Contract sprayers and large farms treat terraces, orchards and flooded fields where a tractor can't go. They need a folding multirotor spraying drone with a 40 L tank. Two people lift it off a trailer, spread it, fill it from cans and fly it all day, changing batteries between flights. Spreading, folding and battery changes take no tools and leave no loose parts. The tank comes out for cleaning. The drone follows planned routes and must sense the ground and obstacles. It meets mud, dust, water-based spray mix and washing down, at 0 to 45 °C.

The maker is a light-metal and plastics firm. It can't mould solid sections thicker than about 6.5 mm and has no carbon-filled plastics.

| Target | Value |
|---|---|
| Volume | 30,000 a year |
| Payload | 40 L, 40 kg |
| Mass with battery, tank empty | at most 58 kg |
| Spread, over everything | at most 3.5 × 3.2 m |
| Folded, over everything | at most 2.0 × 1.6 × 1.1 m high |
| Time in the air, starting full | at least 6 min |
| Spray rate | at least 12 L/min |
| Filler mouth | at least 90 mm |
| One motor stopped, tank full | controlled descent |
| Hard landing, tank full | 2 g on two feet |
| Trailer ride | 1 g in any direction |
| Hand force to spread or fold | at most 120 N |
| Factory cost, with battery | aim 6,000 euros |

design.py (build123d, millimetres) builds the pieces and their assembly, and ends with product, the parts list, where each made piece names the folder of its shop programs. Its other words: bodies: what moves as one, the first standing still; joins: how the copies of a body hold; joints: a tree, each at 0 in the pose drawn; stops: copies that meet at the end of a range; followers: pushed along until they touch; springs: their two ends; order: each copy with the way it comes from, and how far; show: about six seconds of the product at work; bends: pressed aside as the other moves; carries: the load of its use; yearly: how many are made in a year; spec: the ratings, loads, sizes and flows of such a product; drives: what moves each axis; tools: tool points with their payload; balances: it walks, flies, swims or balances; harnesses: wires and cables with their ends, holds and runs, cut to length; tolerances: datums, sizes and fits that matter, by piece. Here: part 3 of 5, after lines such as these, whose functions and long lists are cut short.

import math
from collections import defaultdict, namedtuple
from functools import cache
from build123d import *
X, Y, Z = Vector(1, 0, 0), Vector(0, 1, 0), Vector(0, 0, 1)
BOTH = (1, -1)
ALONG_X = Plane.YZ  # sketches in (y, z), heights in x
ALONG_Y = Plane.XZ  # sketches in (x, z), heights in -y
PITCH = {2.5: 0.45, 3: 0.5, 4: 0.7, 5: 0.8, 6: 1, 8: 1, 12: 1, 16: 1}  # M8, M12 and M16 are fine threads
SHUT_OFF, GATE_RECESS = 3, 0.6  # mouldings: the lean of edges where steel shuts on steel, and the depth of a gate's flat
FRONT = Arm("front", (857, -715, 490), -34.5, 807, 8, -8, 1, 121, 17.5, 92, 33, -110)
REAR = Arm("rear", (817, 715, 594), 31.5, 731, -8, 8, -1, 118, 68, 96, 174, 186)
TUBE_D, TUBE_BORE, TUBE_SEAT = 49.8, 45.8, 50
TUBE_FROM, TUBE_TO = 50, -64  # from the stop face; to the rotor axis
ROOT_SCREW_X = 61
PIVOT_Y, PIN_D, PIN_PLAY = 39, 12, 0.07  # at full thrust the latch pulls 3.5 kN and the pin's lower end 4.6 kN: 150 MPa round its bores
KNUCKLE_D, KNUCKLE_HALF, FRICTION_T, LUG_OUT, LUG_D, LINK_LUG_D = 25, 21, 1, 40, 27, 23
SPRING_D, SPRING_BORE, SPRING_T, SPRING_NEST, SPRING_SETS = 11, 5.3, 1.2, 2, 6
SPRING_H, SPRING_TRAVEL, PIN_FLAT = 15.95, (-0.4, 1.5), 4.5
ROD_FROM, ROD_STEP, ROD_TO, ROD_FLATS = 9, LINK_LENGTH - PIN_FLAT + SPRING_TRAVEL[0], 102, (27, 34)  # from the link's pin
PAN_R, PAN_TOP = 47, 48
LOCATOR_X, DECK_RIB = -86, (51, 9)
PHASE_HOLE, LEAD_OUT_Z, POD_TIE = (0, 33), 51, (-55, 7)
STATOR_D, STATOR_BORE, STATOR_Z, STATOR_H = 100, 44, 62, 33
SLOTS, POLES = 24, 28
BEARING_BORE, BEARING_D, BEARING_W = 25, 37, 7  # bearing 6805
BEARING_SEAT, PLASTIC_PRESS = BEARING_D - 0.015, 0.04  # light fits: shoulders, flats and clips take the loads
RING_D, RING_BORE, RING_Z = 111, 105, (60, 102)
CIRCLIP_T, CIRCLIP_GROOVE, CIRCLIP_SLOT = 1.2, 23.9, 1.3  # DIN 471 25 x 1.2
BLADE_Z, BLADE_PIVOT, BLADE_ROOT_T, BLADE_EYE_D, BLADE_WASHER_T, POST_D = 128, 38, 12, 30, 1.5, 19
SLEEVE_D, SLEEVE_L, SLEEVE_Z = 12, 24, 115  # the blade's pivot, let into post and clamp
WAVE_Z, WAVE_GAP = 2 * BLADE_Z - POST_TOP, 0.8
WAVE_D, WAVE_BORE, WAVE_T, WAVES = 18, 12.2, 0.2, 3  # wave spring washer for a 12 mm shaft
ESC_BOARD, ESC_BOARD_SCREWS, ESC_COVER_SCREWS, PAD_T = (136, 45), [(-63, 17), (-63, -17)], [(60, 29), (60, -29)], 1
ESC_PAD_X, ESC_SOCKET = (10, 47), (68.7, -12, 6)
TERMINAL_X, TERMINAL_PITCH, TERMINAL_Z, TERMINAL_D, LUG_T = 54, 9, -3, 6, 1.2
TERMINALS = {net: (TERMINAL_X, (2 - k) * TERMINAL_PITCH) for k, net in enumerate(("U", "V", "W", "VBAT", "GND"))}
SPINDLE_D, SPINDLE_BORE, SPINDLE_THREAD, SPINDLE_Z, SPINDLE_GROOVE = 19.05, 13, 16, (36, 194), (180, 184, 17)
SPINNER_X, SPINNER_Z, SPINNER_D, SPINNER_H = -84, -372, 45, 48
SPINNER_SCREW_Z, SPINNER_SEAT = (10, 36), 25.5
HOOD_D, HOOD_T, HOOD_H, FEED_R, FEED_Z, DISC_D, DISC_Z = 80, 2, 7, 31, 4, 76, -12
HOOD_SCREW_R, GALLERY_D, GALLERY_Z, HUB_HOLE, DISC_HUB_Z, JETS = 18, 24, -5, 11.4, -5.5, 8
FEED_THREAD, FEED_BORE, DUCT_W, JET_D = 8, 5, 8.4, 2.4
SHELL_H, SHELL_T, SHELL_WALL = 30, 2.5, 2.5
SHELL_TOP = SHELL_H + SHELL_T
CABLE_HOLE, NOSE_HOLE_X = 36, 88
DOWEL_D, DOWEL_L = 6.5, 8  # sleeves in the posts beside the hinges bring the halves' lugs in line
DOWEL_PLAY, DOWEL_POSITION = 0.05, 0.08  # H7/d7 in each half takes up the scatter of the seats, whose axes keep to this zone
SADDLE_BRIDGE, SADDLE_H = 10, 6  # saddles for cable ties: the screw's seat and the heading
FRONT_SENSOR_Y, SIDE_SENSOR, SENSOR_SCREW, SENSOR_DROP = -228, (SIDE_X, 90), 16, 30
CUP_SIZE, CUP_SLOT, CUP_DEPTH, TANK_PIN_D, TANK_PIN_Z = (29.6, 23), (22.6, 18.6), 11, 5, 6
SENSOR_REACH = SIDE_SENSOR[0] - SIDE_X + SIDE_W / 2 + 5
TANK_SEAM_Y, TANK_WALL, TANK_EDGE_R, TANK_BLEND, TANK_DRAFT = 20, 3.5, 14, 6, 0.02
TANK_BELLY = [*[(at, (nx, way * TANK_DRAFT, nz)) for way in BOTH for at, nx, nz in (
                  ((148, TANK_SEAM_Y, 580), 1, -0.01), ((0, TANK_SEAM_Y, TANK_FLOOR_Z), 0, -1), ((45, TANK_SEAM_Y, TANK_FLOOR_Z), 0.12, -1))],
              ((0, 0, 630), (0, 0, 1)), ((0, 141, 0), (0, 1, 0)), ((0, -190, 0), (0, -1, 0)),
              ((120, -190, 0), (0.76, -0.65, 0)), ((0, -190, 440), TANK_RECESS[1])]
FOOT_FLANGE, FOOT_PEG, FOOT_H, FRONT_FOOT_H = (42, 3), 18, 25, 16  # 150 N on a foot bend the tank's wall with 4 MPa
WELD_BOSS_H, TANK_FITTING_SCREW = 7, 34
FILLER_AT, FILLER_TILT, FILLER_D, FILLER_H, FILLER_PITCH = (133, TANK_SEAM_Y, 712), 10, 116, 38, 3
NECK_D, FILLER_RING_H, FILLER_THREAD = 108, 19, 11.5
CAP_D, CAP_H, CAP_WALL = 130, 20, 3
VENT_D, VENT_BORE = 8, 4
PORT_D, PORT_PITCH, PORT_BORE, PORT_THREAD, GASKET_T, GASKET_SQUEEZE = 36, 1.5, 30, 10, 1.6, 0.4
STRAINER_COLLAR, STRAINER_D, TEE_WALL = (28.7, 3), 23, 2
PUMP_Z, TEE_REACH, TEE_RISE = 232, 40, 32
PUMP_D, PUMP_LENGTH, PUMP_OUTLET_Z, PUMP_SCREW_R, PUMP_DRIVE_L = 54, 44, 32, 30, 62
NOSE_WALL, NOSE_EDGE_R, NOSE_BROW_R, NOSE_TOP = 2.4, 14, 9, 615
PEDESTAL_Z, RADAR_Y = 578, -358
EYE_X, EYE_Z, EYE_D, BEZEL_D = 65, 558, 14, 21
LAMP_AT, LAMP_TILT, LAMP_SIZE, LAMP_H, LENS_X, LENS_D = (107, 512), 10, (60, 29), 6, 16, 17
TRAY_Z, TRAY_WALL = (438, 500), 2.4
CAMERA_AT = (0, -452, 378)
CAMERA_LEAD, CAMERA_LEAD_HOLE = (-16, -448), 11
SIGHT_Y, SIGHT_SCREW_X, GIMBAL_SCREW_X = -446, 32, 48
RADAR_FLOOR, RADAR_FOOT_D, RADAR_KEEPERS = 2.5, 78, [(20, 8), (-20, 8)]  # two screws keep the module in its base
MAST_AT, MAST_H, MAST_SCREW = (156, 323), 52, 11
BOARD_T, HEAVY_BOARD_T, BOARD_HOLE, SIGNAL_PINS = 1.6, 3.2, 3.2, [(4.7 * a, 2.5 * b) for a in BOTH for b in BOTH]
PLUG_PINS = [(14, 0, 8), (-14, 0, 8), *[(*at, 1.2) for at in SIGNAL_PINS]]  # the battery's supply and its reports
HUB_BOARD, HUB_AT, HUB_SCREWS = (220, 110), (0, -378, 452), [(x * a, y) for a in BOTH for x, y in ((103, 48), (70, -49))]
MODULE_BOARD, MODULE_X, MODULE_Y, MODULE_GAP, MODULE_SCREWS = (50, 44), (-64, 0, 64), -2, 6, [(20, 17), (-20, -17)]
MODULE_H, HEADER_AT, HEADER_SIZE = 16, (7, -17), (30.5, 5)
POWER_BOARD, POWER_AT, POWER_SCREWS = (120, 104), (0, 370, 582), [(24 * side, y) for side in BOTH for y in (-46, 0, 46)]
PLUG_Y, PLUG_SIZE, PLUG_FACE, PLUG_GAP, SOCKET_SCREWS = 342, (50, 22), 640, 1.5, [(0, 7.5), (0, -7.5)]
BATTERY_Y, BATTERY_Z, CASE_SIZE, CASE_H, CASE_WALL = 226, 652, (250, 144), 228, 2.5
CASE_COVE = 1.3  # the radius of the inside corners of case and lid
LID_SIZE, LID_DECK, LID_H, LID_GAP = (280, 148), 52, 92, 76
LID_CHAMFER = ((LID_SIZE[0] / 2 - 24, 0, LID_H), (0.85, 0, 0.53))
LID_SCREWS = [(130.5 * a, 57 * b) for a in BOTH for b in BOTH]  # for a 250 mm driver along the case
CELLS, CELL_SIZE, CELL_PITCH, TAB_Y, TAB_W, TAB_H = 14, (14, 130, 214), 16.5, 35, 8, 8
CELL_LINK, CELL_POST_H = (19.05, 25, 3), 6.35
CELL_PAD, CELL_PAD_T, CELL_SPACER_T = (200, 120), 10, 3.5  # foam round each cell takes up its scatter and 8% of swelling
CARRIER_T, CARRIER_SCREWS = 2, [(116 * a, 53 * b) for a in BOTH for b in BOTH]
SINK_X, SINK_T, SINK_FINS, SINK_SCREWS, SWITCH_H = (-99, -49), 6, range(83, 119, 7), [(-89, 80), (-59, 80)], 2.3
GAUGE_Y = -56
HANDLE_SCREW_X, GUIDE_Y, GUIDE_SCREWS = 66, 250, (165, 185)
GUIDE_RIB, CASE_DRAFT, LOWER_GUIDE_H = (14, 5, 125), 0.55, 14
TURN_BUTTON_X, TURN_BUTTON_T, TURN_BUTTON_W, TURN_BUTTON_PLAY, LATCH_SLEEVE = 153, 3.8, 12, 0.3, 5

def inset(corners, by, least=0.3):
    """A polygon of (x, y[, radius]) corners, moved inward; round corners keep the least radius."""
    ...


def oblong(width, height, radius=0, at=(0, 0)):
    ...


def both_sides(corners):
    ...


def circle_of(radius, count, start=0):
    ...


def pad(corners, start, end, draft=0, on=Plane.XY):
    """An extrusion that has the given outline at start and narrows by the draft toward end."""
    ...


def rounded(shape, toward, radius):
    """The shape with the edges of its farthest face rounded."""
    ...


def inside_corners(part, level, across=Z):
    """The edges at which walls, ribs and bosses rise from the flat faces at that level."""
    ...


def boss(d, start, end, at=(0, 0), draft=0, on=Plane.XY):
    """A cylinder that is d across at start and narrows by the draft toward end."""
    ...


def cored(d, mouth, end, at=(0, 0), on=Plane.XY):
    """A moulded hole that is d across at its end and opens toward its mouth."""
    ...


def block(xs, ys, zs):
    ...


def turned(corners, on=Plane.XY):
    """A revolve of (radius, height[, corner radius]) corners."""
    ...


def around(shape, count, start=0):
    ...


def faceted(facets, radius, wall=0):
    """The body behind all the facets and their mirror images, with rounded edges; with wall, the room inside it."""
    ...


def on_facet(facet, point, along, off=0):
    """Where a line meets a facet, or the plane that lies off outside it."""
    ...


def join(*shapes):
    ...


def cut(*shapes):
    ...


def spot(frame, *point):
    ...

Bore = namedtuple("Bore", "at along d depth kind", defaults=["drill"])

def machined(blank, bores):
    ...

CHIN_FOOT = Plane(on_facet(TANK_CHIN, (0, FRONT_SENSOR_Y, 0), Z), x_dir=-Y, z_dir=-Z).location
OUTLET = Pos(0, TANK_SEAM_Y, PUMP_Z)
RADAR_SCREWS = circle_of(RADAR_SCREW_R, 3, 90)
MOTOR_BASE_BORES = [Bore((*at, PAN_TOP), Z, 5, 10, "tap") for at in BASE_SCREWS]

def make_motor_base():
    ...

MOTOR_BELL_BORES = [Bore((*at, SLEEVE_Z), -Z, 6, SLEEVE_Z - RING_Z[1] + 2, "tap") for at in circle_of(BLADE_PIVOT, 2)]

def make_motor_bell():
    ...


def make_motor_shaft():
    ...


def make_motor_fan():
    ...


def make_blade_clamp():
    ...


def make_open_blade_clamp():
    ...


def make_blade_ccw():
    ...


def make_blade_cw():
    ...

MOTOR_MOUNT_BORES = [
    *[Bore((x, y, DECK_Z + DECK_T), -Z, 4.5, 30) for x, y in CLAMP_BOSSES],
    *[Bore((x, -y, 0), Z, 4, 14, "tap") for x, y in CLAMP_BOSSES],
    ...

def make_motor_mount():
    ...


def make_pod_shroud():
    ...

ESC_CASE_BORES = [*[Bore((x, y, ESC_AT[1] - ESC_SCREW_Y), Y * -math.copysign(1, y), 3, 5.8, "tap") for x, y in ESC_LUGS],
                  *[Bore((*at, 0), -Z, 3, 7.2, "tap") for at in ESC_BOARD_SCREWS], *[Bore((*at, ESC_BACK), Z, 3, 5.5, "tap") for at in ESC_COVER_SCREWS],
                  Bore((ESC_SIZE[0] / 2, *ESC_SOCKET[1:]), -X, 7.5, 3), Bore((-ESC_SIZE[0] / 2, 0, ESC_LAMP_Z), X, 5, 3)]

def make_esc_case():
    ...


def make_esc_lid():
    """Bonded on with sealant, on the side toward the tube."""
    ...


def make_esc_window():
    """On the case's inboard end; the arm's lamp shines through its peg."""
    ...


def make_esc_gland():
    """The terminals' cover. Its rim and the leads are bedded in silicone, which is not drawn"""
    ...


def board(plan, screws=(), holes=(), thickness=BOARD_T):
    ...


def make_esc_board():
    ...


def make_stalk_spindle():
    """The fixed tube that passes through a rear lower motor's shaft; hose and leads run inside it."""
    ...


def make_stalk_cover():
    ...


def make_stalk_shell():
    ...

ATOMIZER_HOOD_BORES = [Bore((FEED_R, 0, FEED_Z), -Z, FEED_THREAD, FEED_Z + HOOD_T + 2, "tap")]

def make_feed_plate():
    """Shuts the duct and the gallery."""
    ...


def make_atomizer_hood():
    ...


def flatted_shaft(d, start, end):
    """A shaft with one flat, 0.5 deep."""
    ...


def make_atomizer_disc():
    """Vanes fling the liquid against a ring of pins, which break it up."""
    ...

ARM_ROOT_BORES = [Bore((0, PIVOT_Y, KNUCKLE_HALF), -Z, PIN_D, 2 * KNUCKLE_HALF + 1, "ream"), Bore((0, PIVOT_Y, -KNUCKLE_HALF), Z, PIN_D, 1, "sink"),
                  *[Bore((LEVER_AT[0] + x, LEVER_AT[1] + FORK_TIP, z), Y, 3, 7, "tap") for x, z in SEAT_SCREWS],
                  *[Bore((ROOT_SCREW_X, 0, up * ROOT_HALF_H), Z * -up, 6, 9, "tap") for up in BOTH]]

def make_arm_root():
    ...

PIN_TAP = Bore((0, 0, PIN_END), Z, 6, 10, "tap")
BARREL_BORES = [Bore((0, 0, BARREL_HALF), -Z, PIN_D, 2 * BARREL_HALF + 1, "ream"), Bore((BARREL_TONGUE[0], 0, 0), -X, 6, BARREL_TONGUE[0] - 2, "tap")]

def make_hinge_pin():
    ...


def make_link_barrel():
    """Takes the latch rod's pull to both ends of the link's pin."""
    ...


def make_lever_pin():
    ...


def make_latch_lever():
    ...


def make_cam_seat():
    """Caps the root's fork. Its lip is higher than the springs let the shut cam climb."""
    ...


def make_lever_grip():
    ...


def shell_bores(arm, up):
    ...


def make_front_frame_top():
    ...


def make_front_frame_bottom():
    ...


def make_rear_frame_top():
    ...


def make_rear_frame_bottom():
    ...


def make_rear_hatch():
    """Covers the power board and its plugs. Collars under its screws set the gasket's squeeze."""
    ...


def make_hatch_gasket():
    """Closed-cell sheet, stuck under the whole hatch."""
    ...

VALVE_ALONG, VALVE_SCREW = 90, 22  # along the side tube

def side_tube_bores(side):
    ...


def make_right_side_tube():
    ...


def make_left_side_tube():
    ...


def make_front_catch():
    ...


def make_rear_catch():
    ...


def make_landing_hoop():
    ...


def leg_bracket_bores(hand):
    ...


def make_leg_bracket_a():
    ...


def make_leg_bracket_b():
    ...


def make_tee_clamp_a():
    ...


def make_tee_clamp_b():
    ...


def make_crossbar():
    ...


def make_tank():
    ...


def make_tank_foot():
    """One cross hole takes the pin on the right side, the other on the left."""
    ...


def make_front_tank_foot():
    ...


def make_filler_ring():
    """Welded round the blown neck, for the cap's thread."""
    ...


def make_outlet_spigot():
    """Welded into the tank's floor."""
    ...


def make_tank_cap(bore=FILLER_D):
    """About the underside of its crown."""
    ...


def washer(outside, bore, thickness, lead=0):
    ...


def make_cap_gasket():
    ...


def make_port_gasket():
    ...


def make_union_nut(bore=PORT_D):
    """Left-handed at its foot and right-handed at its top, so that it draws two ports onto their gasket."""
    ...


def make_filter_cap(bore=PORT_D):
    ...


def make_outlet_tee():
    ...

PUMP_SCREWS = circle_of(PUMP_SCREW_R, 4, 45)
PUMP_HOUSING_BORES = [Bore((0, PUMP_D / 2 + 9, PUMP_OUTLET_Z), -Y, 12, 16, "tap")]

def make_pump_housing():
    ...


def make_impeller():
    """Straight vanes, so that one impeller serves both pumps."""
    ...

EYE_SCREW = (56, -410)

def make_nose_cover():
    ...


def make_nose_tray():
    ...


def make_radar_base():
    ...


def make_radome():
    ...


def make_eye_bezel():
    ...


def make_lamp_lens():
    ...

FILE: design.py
def make_antenna_mast():
    with BuildPart() as mast:
        add(turned([(27, 0), (25, MAST_H, 5), (5, MAST_H), (5, MAST_H - 2.2), (22.9, MAST_H - 2.2, 3), (24.8, 0)]))
        with GridLocations(2 * MAST_SCREW, 0, 2, 1):
            Hole(1.7)
    return mast.part


def make_distribution_board():
    return board(oblong(*HUB_BOARD, 2), [*HUB_SCREWS, *[(at + x, MODULE_Y + y) for at in MODULE_X for x, y in MODULE_SCREWS]])


def make_avionics_board():
    return board(oblong(*MODULE_BOARD, 2), MODULE_SCREWS)


def make_spray_board():
    return board(oblong(*MODULE_BOARD, 2), MODULE_SCREWS)


def make_radio_board():
    return board(oblong(*MODULE_BOARD, 2), MODULE_SCREWS)


def make_power_board():
    socket = [*PLUG_PINS, *[(*at, BOARD_HOLE) for at in SOCKET_SCREWS]]
    return board(oblong(*POWER_BOARD, 2), POWER_SCREWS, [(x, y + PLUG_Y - POWER_AT[1], d) for x, y, d in socket], HEAVY_BOARD_T)


@cache
def module_case_casting():
    """A finned lid that carries one board and stands on the distribution board."""
    plan = oblong(MODULE_BOARD[0] + 7, MODULE_BOARD[1] + 7, 5)
    with BuildPart() as case:
        add(pad(plan, 0, MODULE_H, 2))
        cut(pad(inset(plan, 2), 0, MODULE_H - 2, 2.5))
        join(*[boss(7, MODULE_H - 1, MODULE_GAP + BOARD_T, at, 2) for at in MODULE_SCREWS])
        join(*[pad(oblong(2.2, MODULE_BOARD[1], at=(x, 0)), MODULE_H, MODULE_H + 5, 3) for x in range(-12, 13, 6)])
        join(*[boss(7, MODULE_H, MODULE_H + 3, at, 3) for at in MODULE_SCREWS])
    return case.part


MODULE_CASE_BORES = [Bore((*at, MODULE_GAP + BOARD_T), Z, 3, 8, "tap") for at in MODULE_SCREWS]


def make_module_case():
    return machined(module_case_casting(), MODULE_CASE_BORES)


# ---------------------------------------------------------------- battery, about the middle of its seam

CELL_Z = CASE_WALL - CASE_H
TAB_Z = CELL_Z + CELL_SIZE[2] + TAB_H
CELL_X = [(k - (CELLS - 1) / 2) * CELL_PITCH for k in range(CELLS)]
CELL_POSTS = both_sides([(CELL_X[-1], TAB_Y)])
CELL_LINKS = [(x + CELL_PITCH / 2, TAB_Y if k % 2 else -TAB_Y) for k, x in enumerate(CELL_X[:-1])]
BMS_Z, BMS_SCREWS = TAB_Z + CELL_POST_H, both_sides([(33, PLUG_Y - BATTERY_Y)])
SINK_Z = BMS_Z + HEAVY_BOARD_T + SWITCH_H + PAD_T
PLUG_HOOD = oblong(90, 80, 8, (0, 96))
BMS_PLAN = both_sides([(122, -58, 2), (122, 58, 2), (40, 58, 2), (40, 130, 2)])


def make_battery_case():
    plan = oblong(*CASE_SIZE, 8)
    with BuildPart() as case:
        add(rounded(pad(plan, 0, -CASE_H, CASE_DRAFT), -Z, CASE_COVE + CASE_WALL))
        join(*[pad(oblong(*GUIDE_RIB[:2], at=(side * CASE_SIZE[0] / 2, GUIDE_Y - BATTERY_Y)), 0, -GUIDE_RIB[2], CASE_DRAFT) for side in BOTH])  # guide ribs
        fillet(case.edges(Select.NEW).filter_by(lambda edge: edge.center().Z < -3), CASE_COVE)
        join(pad(oblong(*LID_SIZE, 12), 0, -3, 2), pad(PLUG_HOOD, 0, -3, 2))
        join(pad(oblong(66, 18, 3, (-70, 77)), 0, -3, 2))  # shelf for the heat sink
        join(pad(oblong(2 * TURN_BUTTON_X - TURN_BUTTON_W - 1.4, 24, 3, (0, GUIDE_Y - BATTERY_Y)), 0, -3, 2))  # tabs for the latches
        join(*[boss(6.5, 0, BMS_Z, at, 2) for at in BMS_SCREWS])
        cut(pad(inset(plan, CASE_WALL), 0, CELL_Z, CASE_DRAFT), pad(inset(oblong(*PLUG_SIZE, 3, (0, PLUG_Y - BATTERY_Y)), -0.3), 0, -3, 2))
        cut(*[boss(3.2, 0, -3, at) for at in LID_SCREWS + SINK_SCREWS], *[boss(2.3, BMS_Z, -3, at) for at in BMS_SCREWS])
        for level in (CELL_Z, -3):
            fillet(inside_corners(case.part, level), CASE_COVE)
    return case.part


def lid_body(wall=0):
    half, deep = LID_SIZE[0] / 2, LID_SIZE[1] / 2
    shoulders = [((half, 0, 0), (1, 0, 0.03)), ((0, deep, 0), (0, 1, 0.03)), ((0, -deep, 0), (0, -1, 0.03)), ((0, 0, LID_H), (0, 0, 1)), ((0, 0, -30), (0, 0, -1)),
                 LID_CHAMFER, ((0, deep - 24, LID_H), (0, 0.8, 0.6)), ((0, 24 - deep, LID_H), (0, -0.8, 0.6))]
    with BuildPart() as body:
        add(faceted(shoulders, 12, wall))
        cut(pad(inset(both_sides([(LID_GAP, LID_DECK, 4), (LID_GAP + 4, LID_H + 10, 0)]), -wall), -100, 100, on=ALONG_Y))  # room for the hand
        if wall:
            fillet(body.edges(Select.NEW), CASE_COVE)
        hood, step = pad(inset(PLUG_HOOD, wall), -1, 24 - wall, 2), pad(inset(oblong(56, 24, 5, (0, -26)), wall), LID_DECK - 3, LID_DECK + 5 - wall, 10)
        join(*[rounded(bulge, Z, CASE_COVE) if wall else bulge for bulge in (hood, step)])  # over the plug, and under the handle
        split(bisect_by=Plane.XY)
    return body.part


def sink_notch():
    return pad(oblong(SINK_X[1] - SINK_X[0] + 0.6, 12, at=(sum(SINK_X) / 2, LID_SIZE[1] / 2)), SINK_Z + SINK_T + 0.3, 0, -SHUT_OFF)


def make_battery_lid():
    (x, _, z), (nx, _, nz) = on_facet(LID_CHAMFER, (0, 0, LID_H - 18), X), LID_CHAMFER[1]
    with BuildPart() as lid:
        join(*[boss(7.4, LID_H, CARRIER_T, at, 0.55) for at in LID_SCREWS])
        add(lid_body(CASE_WALL / 2), mode=Mode.INTERSECT)
        add(lid_body() - lid_body(CASE_WALL))
        join(*[pad(oblong(84, 22, 5), -0.5, 1.2, 45, Plane((side * x, 0, z), x_dir=Y, z_dir=(side * nx, 0, nz))) for side in BOTH])  # bumpers on the shoulders
        cut(*[cored(2.2, CARRIER_T, 14, at) for at in LID_SCREWS], boss(10, LID_DECK - 3, LID_DECK + 1, (0, GAUGE_Y)), sink_notch())
        cut(*[boss(4.5, LID_DECK - 3, LID_DECK + 1, at) for at in circle_of(HANDLE_SCREW_X, 2)])
    return lid.part


CARRIER_PLAN = oblong(CASE_SIZE[0] - 2 * CASE_WALL - 0.6, 126, 2)


def make_tab_carrier():
    """Hangs on the case's flange, under the lid's screws. It spaces the tabs, parts the links, keys the posts and carries the board.."""
    with BuildPart() as floor:
        add(pad(inset(CARRIER_PLAN, 1), TAB_Z, TAB_Z - 1))
        join(*[pad(oblong(1.6, CELL_LINK[1] + 3, at=(x + CELL_PITCH, y)), TAB_Z, 0, 1) for x, y in CELL_LINKS[:-2]])
        join(*[pad(inset(oblong(*CELL_LINK[:2], at=at), -1.9), TAB_Z, CARRIER_T, 1) for at in CELL_POSTS])
        fillet(inside_corners(floor.part, TAB_Z), CARRIER_T / 2)
        join(*[boss(6.5, TAB_Z, BMS_Z, at, 1) for at in CARRIER_SCREWS])
    with BuildPart() as carrier:
        join(pad(CARRIER_PLAN, 0, TAB_Z - CARRIER_T, 1), pad(CARRIER_PLAN, 0, CARRIER_T, 1))
        join(*[pad(oblong(14, 10, 1, (x - math.copysign(2.5, x), y)), 0, CARRIER_T, 1) for x, y in LID_SCREWS])
        cut(rounded(pad(inset(CARRIER_PLAN, CARRIER_T, 1.3), CARRIER_T, TAB_Z, 1), -Z, CARRIER_T / 2))
        add(floor.part)
        cut(*[pad(inset(oblong(*CELL_LINK[:2], at=at), -0.1), TAB_Z, CARRIER_T, -0.6) for at in CELL_POSTS])
        cut(*[pad(oblong(TAB_W + 0.6, CELL_LINK[1] + 0.2, at=(x, side * TAB_Y)), TAB_Z, TAB_Z - CARRIER_T, -15) for x in CELL_X for side in BOTH])
        cut(*[boss(3.2, 0, CARRIER_T, at) for at in LID_SCREWS], *[boss(2.3, BMS_Z, TAB_Z - 0.7, at) for at in CARRIER_SCREWS])
    return carrier.part


@cache
def battery_sink_casting():
    """A ribbed plate over the switches, a wall that fills the lid's notch, and fins outside in the rotors' wash. With it their 18 W warm the board by under 20 K in a flight.."""
    top, wall, x, width = SINK_Z + SINK_T, LID_SIZE[1] / 2, sum(SINK_X) / 2, SINK_X[1] - SINK_X[0]
    start, end = -56, SINK_FINS[-1] + 2
    with BuildPart() as sink:
        add(pad(oblong(width, end - start, 2, (x, (start + end) / 2)), SINK_Z, top, 1))
        join(*[pad(oblong(width - 2, 2.8, 1, (x, y)), top, top + 22, 1.5) for y in SINK_FINS])
        join(*[pad(oblong(3, 100, 1, (x + across, 8)), top, top + 8, 2) for across in (-18, 0, 18)])
        join(pad(oblong(width, 4, at=(x, wall - 2)), SINK_Z, 0, 1), *[boss(7, SINK_Z, 0, at, 2) for at in SINK_SCREWS])
    return sink.part


BATTERY_SINK_BORES = [Bore((*at, 0), Z, 3, 8, "tap") for at in SINK_SCREWS]


def make_battery_heat_sink():
    return machined(battery_sink_casting(), BATTERY_SINK_BORES)


def make_battery_handle():
    top, plan = LID_H - 4, oblong(2 * LID_GAP, 76, 5)
    with BuildPart() as handle:
        add(pad(plan, top - 12, top, 2))
        fillet(handle.faces().sort_by(Axis.Z)[-1].edges(), 3)
        cut(pad(inset(plan, 3), top - 12, top - 3, 2))
        join(pad(oblong(2 * HANDLE_SCREW_X, 2.4), top - 2, top - 11, 1), *[boss(9.4, top - 2, LID_DECK, at, 0.6) for at in circle_of(HANDLE_SCREW_X, 2)])
        fillet(inside_corners(handle.part, top - 3), 0.9)
        cut(*[cored(2.9, LID_DECK, top - 4, at) for at in circle_of(HANDLE_SCREW_X, 2)])
    return handle.part


def make_cell_link():
    with BuildPart() as link:
        Box(*CELL_LINK, align=(Align.CENTER, Align.CENTER, Align.MIN))
    return link.part


FUSIBLE_LINK_BORES = [Bore((0, side * 6.3, CELL_LINK[2]), -Z, 10, CELL_LINK[2] + 1) for side in BOTH]


def make_fusible_link():
    """The stack's middle link, necked to 15 mm2: it melts in a short circuit that the board fails to cut."""
    return machined(make_cell_link(), FUSIBLE_LINK_BORES)


CELL_POST_BORES = [Bore((0, 0, CELL_POST_H), -Z, 5, CELL_POST_H + 2, "tap")]


def make_cell_post():
    with BuildPart() as post:
        Box(*CELL_LINK[:2], CELL_POST_H, align=(Align.CENTER, Align.CENTER, Align.MIN))
    return machined(post.part, CELL_POST_BORES)


def make_battery_board():
    return board(BMS_PLAN, BMS_SCREWS + CARRIER_SCREWS, [*[(*at, 5.3) for at in CELL_POSTS], *[(x, y + PLUG_Y - BATTERY_Y, d) for x, y, d in PLUG_PINS]], HEAVY_BOARD_T)


GUIDE_H = BATTERY_Z - 3 - REAR.hub[2] - SHELL_TOP


def guide_slot(depth):
    """The corners of half a guide's slot, 0.3 clear of the case and its rib at that depth under the seam."""
    taper = depth * math.tan(math.radians(CASE_DRAFT)) - 0.3
    face, flank = CASE_SIZE[0] / 2 - taper, GUIDE_RIB[1] / 2 - taper
    return [(face + GUIDE_RIB[0] / 2 + 1, flank, 1), (face, flank, CASE_COVE + 0.3)]


def make_battery_guide():
    """Stands on the rear frame; the battery's rib runs in its slot and its flange lies on top. x is the product's."""
    slot = guide_slot(3 + GUIDE_H)
    half = [*slot, (slot[1][0], 42, 3), (146, 42, 4), (160, 11, 4), (193, 11, 4)]
    plan = [*half, *[(x, -y, *r) for x, y, *r in reversed(half)]]
    with BuildPart() as guide:
        add(rounded(pad(plan, 0, GUIDE_H, 0.6), Z, CASE_COVE - 0.3))  # clears the cove under the flange
        cut(pad(inset(plan, 2.2, 1.6), GUIDE_H, 3, 0.6))
        add(boss(9.4, 2, GUIDE_H + 3 + TURN_BUTTON_PLAY, (TURN_BUTTON_X, 0), 0.6))
        fillet(inside_corners(guide.part, 3), 1.1)
        cut(cored(2.9, GUIDE_H + 3 + TURN_BUTTON_PLAY, 2, (TURN_BUTTON_X, 0)))
        with Locations(*[(x, 0) for x in GUIDE_SCREWS]):
            Hole(2.25)
    return guide.part


def make_lower_battery_guide():
    """Hangs under the rear frame, 100 below the seat, so that the battery can't rock on its plug."""
    slot = guide_slot(3 + GUIDE_H + 2 * SHELL_TOP)
    half = [*slot, (slot[1][0], 16, 3), (156, 16, 4)]
    plan = [*half, *[(x, -y, *r) for x, y, *r in reversed(half)]]
    with BuildPart() as guide:
        join(pad(plan, 0, LOWER_GUIDE_H, 0.6), pad(oblong(44, 24, 4, (171, 0)), 0, 3, 0.6))
        cut(pad(inset(plan, 2.6, 1.6), LOWER_GUIDE_H, 3, 0.6))
        fillet(inside_corners(guide.part, 3), 1.3)
        with Locations(*[(x, 0) for x in GUIDE_SCREWS]):
            Hole(2.25)
    return guide.part


def make_battery_latch():
    """A turn button that lies over a tab of the battery's flange."""
    with BuildPart() as latch:
        add(pad(oblong(24, TURN_BUTTON_W, 3), 0, TURN_BUTTON_T, 1))
        join(*around(pad(oblong(6.4, 3, 1, (8.2, 0)), TURN_BUTTON_T, 13, 2), 2))
        Hole(3.1)
    return latch.part

# ---------------------------------------------------------------- bought parts, drawn by their outsides

HEADS = {"ISO4762": {2.5: (4.5, 2.5, 2), 3: (5.5, 3, 2.5), 4: (7, 4, 3), 5: (8.5, 5, 4)},
         "ISO7380": {3: (5.7, 1.65, 2), 4: (7.6, 2.2, 2.5), 5: (9.5, 2.75, 3), 6: (10.5, 3.3, 4)},
         "ISO10642": {3: (6.72, 1.86, 2)}, "TAPPING": {2.9: (5.5, 2.4, 2), 4.2: (8, 3.5, 3)}}  # across, high, socket


def unit(*shapes, less=()):
    with BuildPart() as part:
        add(shapes[0])
        if shapes[1:]:
            join(*shapes[1:])
        if less:
            cut(*less)
    return part.part


def hexagon(flats, start, end):
    return pad(circle_of(flats / math.sqrt(3), 6), start, end)


def screw(name):
    standard, size = name.split()
    d, length = map(float, size.lstrip("M").split("x"))
    head, high, socket = HEADS[standard][d]
    tip = (0.1 * d, 0.8 * d) if standard == "TAPPING" else (0.38 * d, 0.12 * d)
    shank = [(0, -length), (tip[0], -length), (d / 2, tip[1] - length)]
    if standard == "ISO10642":
        return unit(turned([*shank, (d / 2, -high), (head / 2, 0), (0, 0)]), less=[hexagon(socket, -1.1, 0)])
    crown = (0.45 * head, 0.9 * high) if standard == "ISO4762" else (0.27 * head, 0.3 * high)
    return unit(turned([*shank, (d / 2, 0), (head / 2, 0), (head / 2, crown[1]), (crown[0], high), (0, high)]), less=[hexagon(socket, 0.45 * high, high)])


def nut(d, flats, high, collar=0):
    return unit(hexagon(flats, 0, high), boss(0.9 * flats, 0, high + collar), less=[boss(d, 0, high + collar)])


def make_stator():
    top = STATOR_Z + STATOR_H
    coil = pad(oblong(7.2, STATOR_H + 9, 3, (0, STATOR_Z + STATOR_H / 2)), 29, 48, on=ALONG_X)
    shoe = pad([(48, -5), (49.7, -5), (STATOR_D / 2, 0), (49.7, 5), (48, 5)], STATOR_Z, top)
    return unit(boss(61, STATOR_Z, top), *around(coil + shoe, SLOTS), boss(10, LEAD_OUT_Z, STATOR_Z - 2, PHASE_HOLE), less=[boss(STATOR_BORE, STATOR_Z, top)])


def make_magnet_ring():
    magnet = block((STATOR_D / 2 + 0.5, RING_BORE / 2 + 0.5), (-4.6, 4.6), (STATOR_Z, STATOR_Z + STATOR_H))
    return unit(boss(RING_D, *RING_Z) - boss(RING_BORE, *RING_Z), *around(magnet, POLES))


def make_circlip():
    lugs = [(side * 4, -14) for side in BOTH]
    return unit(boss(CIRCLIP_GROOVE + 4.8, 0, CIRCLIP_T, (0, 0.6)), *[boss(4.2, 0, CIRCLIP_T, at) for at in lugs],
                less=[boss(CIRCLIP_GROOVE, 0, CIRCLIP_T), block((-2, 2), (-20, 0), (0, CIRCLIP_T)), *[boss(2, 0, CIRCLIP_T, at) for at in lugs]])


def make_blade_wave_washer():
    """At its working height."""
    rise, turns = (WAVE_GAP - WAVE_T) / 2, [math.radians(angle) for angle in range(0, 360, 10)]
    rims = [Edge.make_spline([(d / 2 * math.cos(a), d / 2 * math.sin(a), rise + rise * math.cos(WAVES * a)) for a in turns], periodic=True) for d in (WAVE_BORE, WAVE_D)]
    with BuildPart() as spring:
        extrude(Face.make_surface_from_curves(*rims), amount=WAVE_T, dir=Z)
    return spring.part


def make_latch_spring():
    """Sets of nested washers, rim to rim and bore to bore, as the shut latch squeezes them."""
    thick, step = SPRING_NEST * SPRING_T, SPRING_H / SPRING_SETS
    cone = step - thick
    pair = [(SPRING_BORE / 2, 0), (SPRING_BORE / 2 + 0.5, 0), (SPRING_D / 2, cone), (SPRING_D / 2, step + thick), (SPRING_BORE / 2 + 0.5, 2 * step), (SPRING_BORE / 2, 2 * step),
            (SPRING_BORE / 2, step + cone), (SPRING_D / 2 - 0.5, step), (SPRING_BORE / 2, thick)]
    return unit(*[Pos(0, 0, k * step) * turned(pair) for k in range(0, SPRING_SETS, 2)])


def make_latch_rod():
    """Turned by its flats to set the latch, and locked by its nut. The lever's pin slides on its thin end."""
    return unit(boss(6, ROD_FROM, ROD_STEP, on=ALONG_X), boss(5, ROD_STEP, ROD_TO, on=ALONG_X), less=[block(ROD_FLATS, (-4, 4), (up * 2.5, up * 4)) for up in BOTH])


def arm_tube(arm):
    end = arm.length + TUBE_TO
    twists = {side * (arm.roll - arm.lean * arm.aft) for side in BOTH}
    holes = [Rot(twist, 0, 0) * boss(4.1, -30, 30, (arm.length + LOCATOR_X, 0)) for twist in twists]
    return unit(boss(TUBE_D, TUBE_FROM, end, on=ALONG_X), less=[boss(TUBE_BORE, TUBE_FROM, end, on=ALONG_X), boss(6.1, -30, 30, (ROOT_SCREW_X, 0)), *holes])


def make_arm_grommet():
    r, back = CABLE_HOLE / 2, -SHELL_WALL - 0.3
    return unit(turned([(r - 2.5, 1.4, 1), (r + 1, 1.4, 0.6), (r + 1, 0), (r - 1, 0), (r - 1, back), (r + 1, back), (r + 1, back - 1.4, 0.6), (r - 2.5, back - 1.4, 1)]))


def make_catch_bumper():
    return unit(turned([(0, 0), (4, 0), (3.4, 1.3), (1.5, 2), (0, 2)]))


def make_tie_saddle():
    return unit(pad(oblong(21, 9, 2, (6, 0)), 0, SADDLE_H),
                less=[block((-5, 4.2), (-5, 5), (2.5, SADDLE_H)), block((SADDLE_BRIDGE - 3.5, SADDLE_BRIDGE + 3.5), (-5, 5), (0, SADDLE_H - 2)), boss(4.3, 0, 3)])


def make_thermal_pad():
    return unit(pad(oblong(ESC_PAD_X[1] - ESC_PAD_X[0], 34, at=(sum(ESC_PAD_X) / 2, 0)), -PAD_T, 0))


def make_terminal_strip():
    walls = [pad(oblong(16, 0.6, at=(TERMINAL_X + 3, (k - 1.5) * TERMINAL_PITCH)), TERMINAL_Z, TERMINAL_Z - 4) for k in range(4)]
    return unit(pad(oblong(17, 5 * TERMINAL_PITCH, 1, (TERMINAL_X + 3, 0)), 0, TERMINAL_Z), *walls, *[boss(TERMINAL_D, 0, 3.5, at) for at in TERMINALS.values()],
                less=[boss(4, TERMINAL_Z, 3.5, at) for at in TERMINALS.values()])


def make_signal_socket():
    x, y, z = ESC_SOCKET
    return unit(block((x - 9, x), (y - 4.5, y + 4.5), (BOARD_T, z + 4.5)), less=[boss(7.1, x - 5.2, x, (y, z), on=ALONG_X)])


def make_arm_detector():
    return unit(boss(8, -20, -0.4))


SPINNER_TAPS = [Bore((0, side * SPINNER_D / 2, z), Y * -side, 3, 6, "tap") for side in BOTH for z in SPINNER_SCREW_Z]


def make_atomizer_motor():
    return machined(unit(boss(SPINNER_D, 0, SPINNER_H), less=[boss(5.1, 0, 30), *[boss(3, 0, 8, at) for at in circle_of(HOOD_SCREW_R, 2, 90)]]), SPINNER_TAPS)


def clip_groove(top):
    """For an E-clip DIN 6799 3.2."""
    return boss(6, top, top - 0.65) - boss(3.2, top, top - 0.65)


def make_shaft_clip():
    return unit(boss(7, 0, 0.6), less=[boss(3.2, 0, 0.6), block((0, 4), (-1.35, 1.35), (0, 0.6))])


def make_atomizer_shaft():
    return unit(boss(5, DISC_HUB_Z, 29.9), flatted_shaft(5, DISC_Z + 1.5, DISC_HUB_Z), boss(3, DISC_Z - 5, DISC_Z + 1.5))


NIPPLE = Pos(0, 0, 9) * Rot(0, 10, 0)


def make_feed_nipple():
    return unit(boss(FEED_THREAD, -6, 0), hexagon(10, 0, 5), boss(8, 5, 10), NIPPLE * boss(8, 0, 14), NIPPLE * boss(13, 12, 28),
                less=[boss(FEED_BORE, -6, 9.5), NIPPLE * boss(FEED_BORE, 0, 28)])


def cup_room():
    slot = oblong(*CUP_SLOT, CUP_SLOT[1] / 2 - 0.1)
    return pad(slot, 0, CUP_DEPTH) + pad(slot, CUP_DEPTH - 1.5, CUP_DEPTH, -45)


CUP = oblong(*CUP_SIZE, 8)


def make_side_load_sensor():
    cup = Pos(SENSOR_REACH, 0)
    return unit(block((-5, 5), (-24, 24), (-8 - SENSOR_DROP, 10 - SENSOR_DROP)), block((-3, 5), (-8, 8), (-SENSOR_DROP, 0)), cup * pad(CUP, -5, CUP_DEPTH),
                less=[cup * cup_room(), cup * boss(TANK_PIN_D + 0.2, -20, 20, (0, TANK_PIN_Z), on=ALONG_X),
                      *[boss(d, -5, end, (along * SENSOR_SCREW, -SENSOR_DROP), on=ALONG_X) for along in BOTH for d, end in ((4.5, 5), (8, 1))]])


def make_front_load_sensor():
    floor = spot(CHIN_FOOT, 0, 0, FRONT_FOOT_H).Z - FRONT.hub[2] - SHELL_TOP
    cup = Pos(0, 0, floor) * Rot(0, 0, 90)
    return unit(block((-24, 24), (-9, 9), (0, 9)), cup * pad(CUP, -5, CUP_DEPTH), less=[cup * cup_room(), *[boss(4.5, 0, 9, at) for at in circle_of(SENSOR_SCREW, 2)]])


def make_tank_pin():
    """Its ring hangs down."""
    return unit(turned([(0, -36), (1.75, -36), (TANK_PIN_D / 2, -35.25), (TANK_PIN_D / 2, 0), (4, 0), (4, 2), (0, 2)]), block((-2, 2), (-1.5, 1.5), (2, 10)),
                Solid.make_sphere(1, Plane((1.95, 0, -31)), -90, 90), Solid.make_torus(10.25, 0.75, Plane((10.25, 0, 7.3))))


def make_weld_boss():
    return unit(boss(16, 0, 2), boss(11, 0, WELD_BOSS_H), less=[boss(4, 0.5, WELD_BOSS_H)])


def pump_frame(side):
    """z outward along the pump, y forward."""
    return OUTLET * Plane(X * side * (TEE_REACH + GASKET_T), x_dir=Z * side, z_dir=X * side).location


def tank_floor(x, y, along=X):
    """Under the tank's sloping floor, z outward."""
    (a, b, c), (slope, _, down) = TANK_BELLY[2]
    normal = Vector(math.copysign(slope, x), math.copysign(TANK_DRAFT, y - b), down)
    return Plane(on_facet(((math.copysign(a, x), b, c), normal), (x, y, 0), Z), x_dir=normal.cross(along).cross(normal), z_dir=normal).location


def pump_hangers(side):
    """Where a pump drive's two ears hang under the tank."""
    return [tank_floor(side * 112, TANK_SEAM_Y + along * TANK_FITTING_SCREW) for along in BOTH]


def make_pump_drive():
    """Motor, magnet cup and containment shell; x points up."""
    end, local = PUMP_LENGTH + PUMP_DRIVE_L, pump_frame(1).inverse()
    ears = [local * hanger for hanger in pump_hangers(1)]
    x, _, z = spot(ears[0], 0, 0, WELD_BOSS_H + 0.8)
    return unit(boss(47.4, 38, PUMP_LENGTH), pad(oblong(52, 52, 5), PUMP_LENGTH, PUMP_LENGTH + 4), boss(50, PUMP_LENGTH, end - 12), boss(52, end - 12, end, draft=8),
                block((20, x), (-12, 12), (z - 4, z + 4)), block((28, x), (-29, 29), (z - 4, z + 4)),
                *[ear * boss(14, WELD_BOSS_H, WELD_BOSS_H + 3) for ear in ears],
                less=[turned(oblong(4, 3.4, at=(24, 41))), boss(5.1, 38, 70), *[boss(3.2, PUMP_LENGTH, PUMP_LENGTH + 4, at) for at in PUMP_SCREWS], *[ear * boss(4.5, 0, 12) for ear in ears]])


def make_pump_rotor():
    return unit(boss(5, 37, 69.9), flatted_shaft(5, 26.5, 37), less=[clip_groove(28.9)])


def make_pump_seal():
    return unit(Solid.make_torus(23.25, 1.25))


def make_pump_elbow():
    return unit(boss(12, -8, 0), boss(16, 0, 20), boss(15, 0, 20, (0, 12), on=ALONG_X), less=[boss(8, -8, 15), boss(7, 0, 20, (0, 12), on=ALONG_X)])


def tank_fitting(size, *more, less=()):
    """A sealed case with two ears, on the tank's wall."""
    ears = pad(oblong(2 * TANK_FITTING_SCREW + 12, 14, 5), 0, 3)
    return unit(pad(oblong(*size[:2], 5), 0, size[2], 3), ears, *more, less=[*less, *[boss(4.5, 0, 3, at) for at in circle_of(TANK_FITTING_SCREW, 2)]])


METER_PORT = (14, 48, 13)


def make_flow_meter():
    x, y, z = METER_PORT
    return tank_fitting((56, 68, 26), *[boss(18, -y, y, (side * x, z), on=ALONG_Y) for side in BOTH], less=[boss(7, -y, y, (side * x, z), on=ALONG_Y) for side in BOTH])


def make_tank_adapter():
    return tank_fitting((56, 36, 16))


def make_level_float():
    return unit(hexagon(24, 0, 5), boss(16.5, -TANK_WALL, 0), boss(9, -20, 12), boss(15, -55, -20))


def make_vent_valve():
    return unit(boss(VENT_D + PLASTIC_PRESS, 4, 10), boss(VENT_D + 1.4, 5, 2, draft=22), boss(16, 10, 13, draft=15), less=[boss(VENT_BORE, 2, 13)])


def make_outlet_strainer():
    seat, (collar, width) = -TEE_REACH - GASKET_T, STRAINER_COLLAR
    return unit(boss(25, 2.5, -1), boss(STRAINER_D, 0, seat), boss(collar, seat, seat - width),
                *[boss(3, seat - width, seat - 9.4, at) for at in circle_of(10.8, 3)],  # feet that stop on the tee's far wall
                less=[boss(STRAINER_D - 3, 2.5, seat - width), *around(block((-14, 14), (-3, 3), (seat + 1, -6)), 3)])


def make_spray_valve():
    return unit(block((-11, 11), (-28, 28), (-3, 0)), block((-13, 13), (-16, 16), (-30, -2)), boss(26, -58, -30), boss(13, -17.5, 17.5, (0, -20), on=ALONG_Y),
                less=[boss(6, -18, 18, (0, -20), on=ALONG_Y), *[boss(4.5, -3, 0, at) for at in circle_of(VALVE_SCREW, 2, 90)]])


def make_radar():
    return unit(boss(RADAR_FOOT_D, RADAR_FLOOR, 12), boss(50, 12, 36), block((-43, 43), (-7, 7), (36, 138)),
                less=[boss(d, RADAR_FLOOR, 11.5, at) for d, places in ((4, RADAR_SCREWS), (3, RADAR_KEEPERS)) for at in places])


def make_upper_sight():
    under = PEDESTAL_Z - NOSE_WALL
    return unit(block((-70, 70), (-420, -402), (EYE_Z - 9, EYE_Z + 9)), *[boss(EYE_D, 419, 426, (side * EYE_X, EYE_Z), on=ALONG_Y) for side in BOTH],
                *[boss(8, EYE_Z, under, at) for at in both_sides([EYE_SCREW])], less=[boss(3, under - 8, under, at) for at in both_sides([EYE_SCREW])])


SIGHT_Z = (402, 418)


def make_lower_sight():
    bar = both_sides([(74, SIGHT_Z[0], 3), (74, SIGHT_Z[1] - 4, 4), (44, SIGHT_Z[1], 0)])
    return unit(pad(bar, -SIGHT_Y - 12, 20 - SIGHT_Y, on=ALONG_Y), pad(oblong(84, 30, 3, (0, SIGHT_Y)), SIGHT_Z[1] - 1, TRAY_Z[0]),
                *[boss(EYE_D, SIGHT_Z[0] - 3, SIGHT_Z[0], (side * EYE_X, SIGHT_Y - 10)) for side in BOTH],
                *[boss(5, 20 - SIGHT_Y, 21 - SIGHT_Y, (side * 37, sum(SIGHT_Z) / 2), 35, ALONG_Y) for side in BOTH],  # the heads of its case's screws
                less=[boss(CAMERA_LEAD_HOLE, SIGHT_Z[0], TRAY_Z[0], CAMERA_LEAD), *[boss(3, TRAY_Z[0] - 8, TRAY_Z[0], (side * SIGHT_SCREW_X, SIGHT_Y)) for side in BOTH],
                      *[boss(3, SIGHT_Z[0], SIGHT_Z[0] + 8, (side * GIMBAL_SCREW_X, CAMERA_AT[1])) for side in BOTH]])


def make_gimbal():
    top = SIGHT_Z[0] - CAMERA_AT[2]
    return unit(pad(oblong(2 * GIMBAL_SCREW_X + 10, 16, 3), top - 3, top), boss(36, -42, -21, on=ALONG_X), block((-40, -30), (-8, 8), (0, top - 1)), block((21, 24), (-8, 8), (-16, top - 1)),
                less=[boss(6.1, -30, 24, on=ALONG_X), *[boss(3.4, top - 3, top, at) for at in circle_of(GIMBAL_SCREW_X, 2)]])


def make_camera():
    return unit(pad(oblong(32, 28, 9), -13, 13, on=ALONG_Y), boss(22, 13, 17, on=ALONG_Y), boss(6, -29.9, 24, on=ALONG_X), boss(14, -20.9, 20.9, on=ALONG_X), less=[boss(15, 15, 17, on=ALONG_Y)])


def make_lamp():
    plan = oblong(*LAMP_SIZE, LAMP_SIZE[1] / 2 - 0.5)
    return unit(pad(plan, 0, LAMP_H, 8),
                less=[pad(inset(plan, 2.6), LAMP_H, LAMP_H - 0.6, 30), *[hole for at in circle_of(LENS_X, 2) for hole in (boss(3, 0, LAMP_H - 1.6, at), boss(LENS_D + 0.2, LAMP_H - 1, LAMP_H, at))]])


def make_link_antenna():
    return unit(pad(oblong(10, 20, 4), 0, -58, 0.6), boss(8, 0, 9))


def make_side_antenna():
    return unit(pad(oblong(30, 18, 3), 0, -130), boss(8, 0, 9), less=[block((-4, 4), (-9, -6), (-126, -20))])


def make_positioning_antenna():
    return unit(turned([(0, 0), (20, 0), (18.5, 40, 3), (0, 40)]), less=[boss(3, 0, 9, at) for at in circle_of(MAST_SCREW, 2)])


def make_stacking_header():
    return unit(pad(oblong(*HEADER_SIZE), 0, MODULE_GAP))


def make_cell():
    return unit(pad(oblong(*CELL_SIZE[:2], 2), 0, CELL_SIZE[2]), *[pad(oblong(TAB_W, CELL_LINK[1], at=(0, side * TAB_Y)), CELL_SIZE[2], CELL_SIZE[2] + TAB_H) for side in BOTH])


def make_cell_pad():
    """Foam, squeezed by about a third between the stack and the case."""
    return unit(pad(oblong(*CELL_PAD), 0, CELL_PAD_T))


def make_cell_spacer():
    return unit(pad(oblong(*CELL_PAD), 0, CELL_SPACER_T))


def make_switch_pad():
    return unit(pad(oblong(30, 110, at=(-67, 0)), SINK_Z - PAD_T, SINK_Z))


PLUG_BLADES, PLUG_GUIDES = [(side * x, 0) for side in BOTH for x in (9, 14, 19)], [(0, 6), (0, -6)]


def make_battery_plug():
    """Its pointed guide pins meet first and bring the floating contact block in line."""
    guide = turned([(0, PLUG_FACE - 20), (0.5, PLUG_FACE - 20), (2.5, PLUG_FACE - 16), (2.5, PLUG_FACE), (0, PLUG_FACE)])
    return unit(pad(oblong(*PLUG_SIZE, 3), PLUG_FACE, BATTERY_Z + BMS_Z), *[pad(oblong(2, 14, at=at), PLUG_FACE - 13, PLUG_FACE) for at in PLUG_BLADES], *[Pos(*at) * guide for at in PLUG_GUIDES],
                *[boss(1, PLUG_FACE - 8, PLUG_FACE, at) for at in SIGNAL_PINS])  # shorter than the blades, so that they meet last


def make_battery_socket():
    """It ends short of the plug's face, so that the battery lands on its guides."""
    foot, top = POWER_AT[2] + HEAVY_BOARD_T, PLUG_FACE - PLUG_GAP
    slots = [pad(oblong(2.4, 14.6, at=at), top - depth, top, draft) for at in PLUG_BLADES for depth, draft in ((14, 0), (1, -45))]
    return unit(pad(oblong(*PLUG_SIZE, 3), foot, top), less=[*slots, *[boss(5.2, top - 21, top, at) for at in PLUG_GUIDES], *[boss(1.4, top - 10, top, at) for at in SIGNAL_PINS], *[boss(3, foot, foot + 8, at) for at in SOCKET_SCREWS]])


def make_battery_gauge():
    return unit(pad(oblong(70, 16, 4), 0, 2), pad(oblong(18, 10, 3, (-20, 0)), 2, 3), *[boss(4, 2, 2.6, (x, 0)) for x in range(-3, 28, 9)])


def thread(d, start, end, male=False, pitch=None):
    return {"male": male, "d": d, "pitch": pitch or PITCH[d], "from": list(start), "to": list(end)}


def tapped(d, places, start, end):
    return [thread(d, (*at, start), (*at, end)) for at in places]


def cut_threads(bores):
    return [thread(b.d, b.at, Vector(b.at) + b.along * b.depth) for b in bores if b.kind == "tap"]


def port_thread(start, end, male=True):
    return thread(PORT_D, start, end, male, PORT_PITCH)


PIECES, SHAPES = {}, {}


def made(name, shape, material, finish, threads=(), **more):
    SHAPES[name] = shape
    PIECES[name] = {"folder": name.lower().replace(" ", "_"), "material": material, "finish": finish, **({"threads": threads} if threads else {}), **more}


def bought(name, shape, sold_as, material=None, finish=None, grams=None, threads=None, **more):
    SHAPES[name] = shape
    given = {"bought": sold_as, "material": material, "finish": finish, "grams": grams, "threads": threads, **more}
    PIECES[name] = {key: value for key, value in given.items() if value}


CAST, NYLON = "aluminium A380", "PA6-GF30"
PAINT, BLACK, GREY, DARK = "#222224 paint", "#262628 plastic", "#a3a49c plastic", "#58585a plastic"
made("Motor base", make_motor_base, CAST, PAINT, cut_threads(MOTOR_BASE_BORES))
made("Motor bell", make_motor_bell, CAST, PAINT, cut_threads(MOTOR_BELL_BORES))
made("Motor shaft", make_motor_shaft, "stainless steel 420", "stainless steel")
made("Motor fan", make_motor_fan, NYLON, BLACK)
made("Blade clamp", make_blade_clamp, CAST, PAINT)
made("Open blade clamp", make_open_blade_clamp, CAST, PAINT)
made("Blade CCW", make_blade_ccw, NYLON, "#353536 plastic")
made("Blade CW", make_blade_cw, NYLON, "#353536 plastic")
made("Motor mount", make_motor_mount, CAST, PAINT, cut_threads(MOTOR_MOUNT_BORES))
made("Pod shroud", make_pod_shroud, "PC-ABS", BLACK)
made("ESC case", make_esc_case, CAST, "#4c4b46 paint", cut_threads(ESC_CASE_BORES))
made("ESC lid", make_esc_lid, NYLON, DARK)
made("ESC window", make_esc_window, "PC", "#8a8a86 plastic")
made("ESC gland", make_esc_gland, NYLON, DARK)
made("ESC board", make_esc_board, "FR4", "green plastic")
made("Stalk spindle", make_stalk_spindle, "aluminium 7075-T6", "black anodised aluminium", [thread(SPINDLE_THREAD, (0, 0, SPINDLE_Z[0]), (0, 0, PAN_TOP - 2), True)])
made("Stalk cover", make_stalk_cover, NYLON, "#3c3c3e plastic")
made("Stalk shell", make_stalk_shell, NYLON, "#3c3c3e plastic")
made("Atomizer hood", make_atomizer_hood, NYLON, BLACK, cut_threads(ATOMIZER_HOOD_BORES))
made("Feed plate", make_feed_plate, NYLON, BLACK)
made("Atomizer disc", make_atomizer_disc, NYLON, DARK)
made("Arm root", make_arm_root, CAST, PAINT, cut_threads(ARM_ROOT_BORES))
made("Hinge pin", make_hinge_pin, "bolt steel 23MnB4", "zinc steel", cut_threads([PIN_TAP]))
made("Link barrel", make_link_barrel, "aluminium 6061-T6", PAINT, cut_threads(BARREL_BORES))
made("Lever pin", make_lever_pin, "stainless steel 420", "stainless steel")
made("Latch lever", make_latch_lever, "stainless steel 420", "blackened steel")
made("Cam seat", make_cam_seat, "stainless steel 420", "blackened steel")
made("Lever grip", make_lever_grip, "rubber EPDM", "black rubber")
made("Front frame top", make_front_frame_top, CAST, PAINT, cut_threads(shell_bores(FRONT, 1)))
made("Front frame bottom", make_front_frame_bottom, CAST, PAINT, cut_threads(shell_bores(FRONT, -1)))
made("Rear frame top", make_rear_frame_top, CAST, PAINT, cut_threads(shell_bores(REAR, 1)))
made("Rear frame bottom", make_rear_frame_bottom, CAST, PAINT, cut_threads(shell_bores(REAR, -1)))
made("Rear hatch", make_rear_hatch, "PC-ABS V0", DARK)
made("Hatch gasket", make_hatch_gasket, "foam", "black foam")
made("Right side tube", make_right_side_tube, "aluminium 6061-T6", PAINT, cut_threads(side_tube_bores(1)))
made("Left side tube", make_left_side_tube, "aluminium 6061-T6", PAINT, cut_threads(side_tube_bores(-1)))
made("Front catch", make_front_catch, "PA6", BLACK)
made("Rear catch", make_rear_catch, "PA6", BLACK)
made("Landing hoop", make_landing_hoop, "aluminium 6061-T6", PAINT)
made("Leg bracket A", make_leg_bracket_a, CAST, "#606062 paint", cut_threads(leg_bracket_bores(1)))
made("Leg bracket B", make_leg_bracket_b, CAST, "#606062 paint", cut_threads(leg_bracket_bores(-1)))
made("Tee clamp A", make_tee_clamp_a, NYLON, BLACK)
made("Tee clamp B", make_tee_clamp_b, NYLON, BLACK)
made("Crossbar", make_crossbar, "aluminium 6061-T6", PAINT)
made("Tank", make_tank, "HDPE", "#eceae6 plastic")
made("Filler ring", make_filler_ring, "HDPE", "#eceae6 plastic", [thread(FILLER_D, (0, 0, -3.1), (0, 0, 0.5 - FILLER_THREAD), True, FILLER_PITCH)])
made("Outlet spigot", make_outlet_spigot, "HDPE", "#eceae6 plastic", [port_thread((0, 0, 0), (0, 0, PORT_THREAD))])
made("Tank foot", make_tank_foot, "HDPE", "#eceae6 plastic")
made("Front tank foot", make_front_tank_foot, "HDPE", "#eceae6 plastic")
made("Tank cap", make_tank_cap, "PP", "#555354 plastic", [thread(FILLER_D, (0, 0, -4.6), (0, 0, CAP_WALL - CAP_H), pitch=FILLER_PITCH)])
made("Cap gasket", make_cap_gasket, "rubber EPDM", "black rubber")
made("Port gasket", make_port_gasket, "rubber FKM", "black rubber")
made("Union nut", make_union_nut, "PP-GF30", BLACK, [port_thread((0, 0, 0), (0, 0, 2 * PORT_THREAD + GASKET_T), False)])  # the half on the tee is left-handed
made("Filter cap", make_filter_cap, "PP-GF30", BLACK, [port_thread((0, 0, -GASKET_T), (0, 0, -PORT_THREAD - GASKET_T), False)])
# The tee's threads toward the tank and the pumps are left-handed
made("Outlet tee", make_outlet_tee, "PP-GF30", BLACK, [port_thread(out * reach, out * (reach - PORT_THREAD - PORT_PITCH)) for out, reach in ((X, TEE_REACH), (-X, TEE_REACH), (-Y, TEE_REACH), (Z, TEE_RISE))])
made("Pump housing", make_pump_housing, "PP-GF30", BLACK, [port_thread((0, 0, 0), (0, 0, PORT_THREAD)), *cut_threads(PUMP_HOUSING_BORES)])
made("Impeller", make_impeller, "PPS-GF40", DARK)
made("Nose cover", make_nose_cover, "PC-ABS", GREY)
made("Nose tray", make_nose_tray, "PC-ABS", GREY)
made("Radar base", make_radar_base, "ASA", DARK)
made("Radome", make_radome, "ASA", "#a9a9a6 plastic")
made("Lamp lens", make_lamp_lens, "PC", "#ffffff plastic")
made("Eye bezel", make_eye_bezel, "PC-ABS", GREY)
made("Antenna mast", make_antenna_mast, "ASA", "#92948f plastic")
made("Distribution board", make_distribution_board, "FR4", "green plastic")
made("Avionics board", make_avionics_board, "FR4", "green plastic")
made("Spray board", make_spray_board, "FR4", "green plastic")
made("Radio board", make_radio_board, "FR4", "green plastic")
made("Power board", make_power_board, "FR4", "green plastic")
made("Module case", make_module_case, CAST, "aluminium", cut_threads(MODULE_CASE_BORES))
made("Battery case", make_battery_case, "PC-ABS V0", DARK)
made("Battery lid", make_battery_lid, "PC-ABS V0", "#92948f plastic")
made("Battery handle", make_battery_handle, NYLON, "#a0a19e plastic")
made("Cell link", make_cell_link, "copper", "copper")
made("Fusible link", make_fusible_link, "copper", "copper")
made("Cell post", make_cell_post, "copper", "copper", cut_threads(CELL_POST_BORES))
made("Cell pad", make_cell_pad, "foam", "black foam")
made("Cell spacer", make_cell_spacer, "foam", "black foam")
made("Tab carrier", make_tab_carrier, "PC-ABS V0", BLACK)
made("Battery heat sink", make_battery_heat_sink, CAST, PAINT, cut_threads(BATTERY_SINK_BORES))
made("Battery board", make_battery_board, "FR4", "green plastic")
made("Battery guide", make_battery_guide, NYLON, BLACK)
made("Lower battery guide", make_lower_battery_guide, NYLON, BLACK)
made("Battery latch", make_battery_latch, NYLON, BLACK)

MOTOR = "frameless brushless outrunner motor 10033, 48 KV, 52 V, 4 kW peak"
SPINNER = "sealed brushless atomizer motor with driver, 52 V 300 W, 12000 rpm"
PUMP_DRIVE = "brushless pump motor with magnetic coupling and driver, IP67, 52 V 120 W"
GIMBAL = "12 MP camera on a one-axis gimbal motor, 12 V 4 W"
bought("Stator", make_stator, MOTOR, "copper", "copper", 980)
bought("Magnet ring", make_magnet_ring, MOTOR, "steel", "#2c2c2e paint", 420)
bought("Bearing outer ring", lambda: washer(BEARING_D, 29.4, BEARING_W), "BEARING 6805")
bought("Bearing inner ring", lambda: washer(28.8, BEARING_BORE, BEARING_W), "BEARING 6805")
bought("Circlip", make_circlip, "shaft circlip DIN 471 25 x 1.2, groove 23.9 x 1.3", "spring steel", "blackened spring steel", 1.9, flexible=True)
bought("Blade bolt", lambda: screw("ISO7380 M6x40"), "ISO7380 M6x40", "alloy steel 10.9", "zinc steel")
bought("Blade sleeve", lambda: washer(SLEEVE_D - 0.04, 6.4, SLEEVE_L, 0.4), "ground steel spacer sleeve 6.4 x 12 x 24", "stainless steel", "stainless steel", 15)
bought("Blade washer", lambda: washer(24, SLEEVE_D + 0.2, BLADE_WASHER_T), "ptfe-lined steel thrust washer 12 x 24 x 1.5", "steel", "zinc steel", 3.6)

bought("Friction plate", lambda: washer(KNUCKLE_D - 1, PIN_D + 1, FRICTION_T), "self-adhesive nylon thrust washer 13 x 24 x 1", "PA6", BLACK, 0.5)
bought("Frame dowel", lambda: washer(DOWEL_D - DOWEL_PLAY, 5.3, DOWEL_L, 0.25), "dowel sleeve 5.3 x 6.5 x 8, ground to d7", "stainless steel", "stainless steel", 0.7)
bought("Front arm tube", lambda: arm_tube(FRONT), "roll-wrapped carbon fibre tube 50 x 46, ground, cut to 693 and drilled", "carbon fibre", "#2b2b2c plastic", 323)
bought("Rear arm tube", lambda: arm_tube(REAR), "roll-wrapped carbon fibre tube 50 x 46, ground, cut to 617 and drilled", "carbon fibre", "#2b2b2c plastic", 288)
bought("Catch bumper", make_catch_bumper, "self-adhesive rubber bumper 8 x 2", "rubber", "black rubber", 0.1)
bought("Arm grommet", make_arm_grommet, "split cable grommet, 31 bore, for a 34 hole in a 2.8 wall", "rubber EPDM", "black rubber", 2)
bought("Tie saddle", make_tie_saddle, "screw-down cable tie saddle 21 x 9, M4", "PA6", BLACK, 0.7)
bought("Thermal pad", make_thermal_pad, "adhesive thermal pad 37 x 34 x 1", "silicone", "grey rubber", 3)
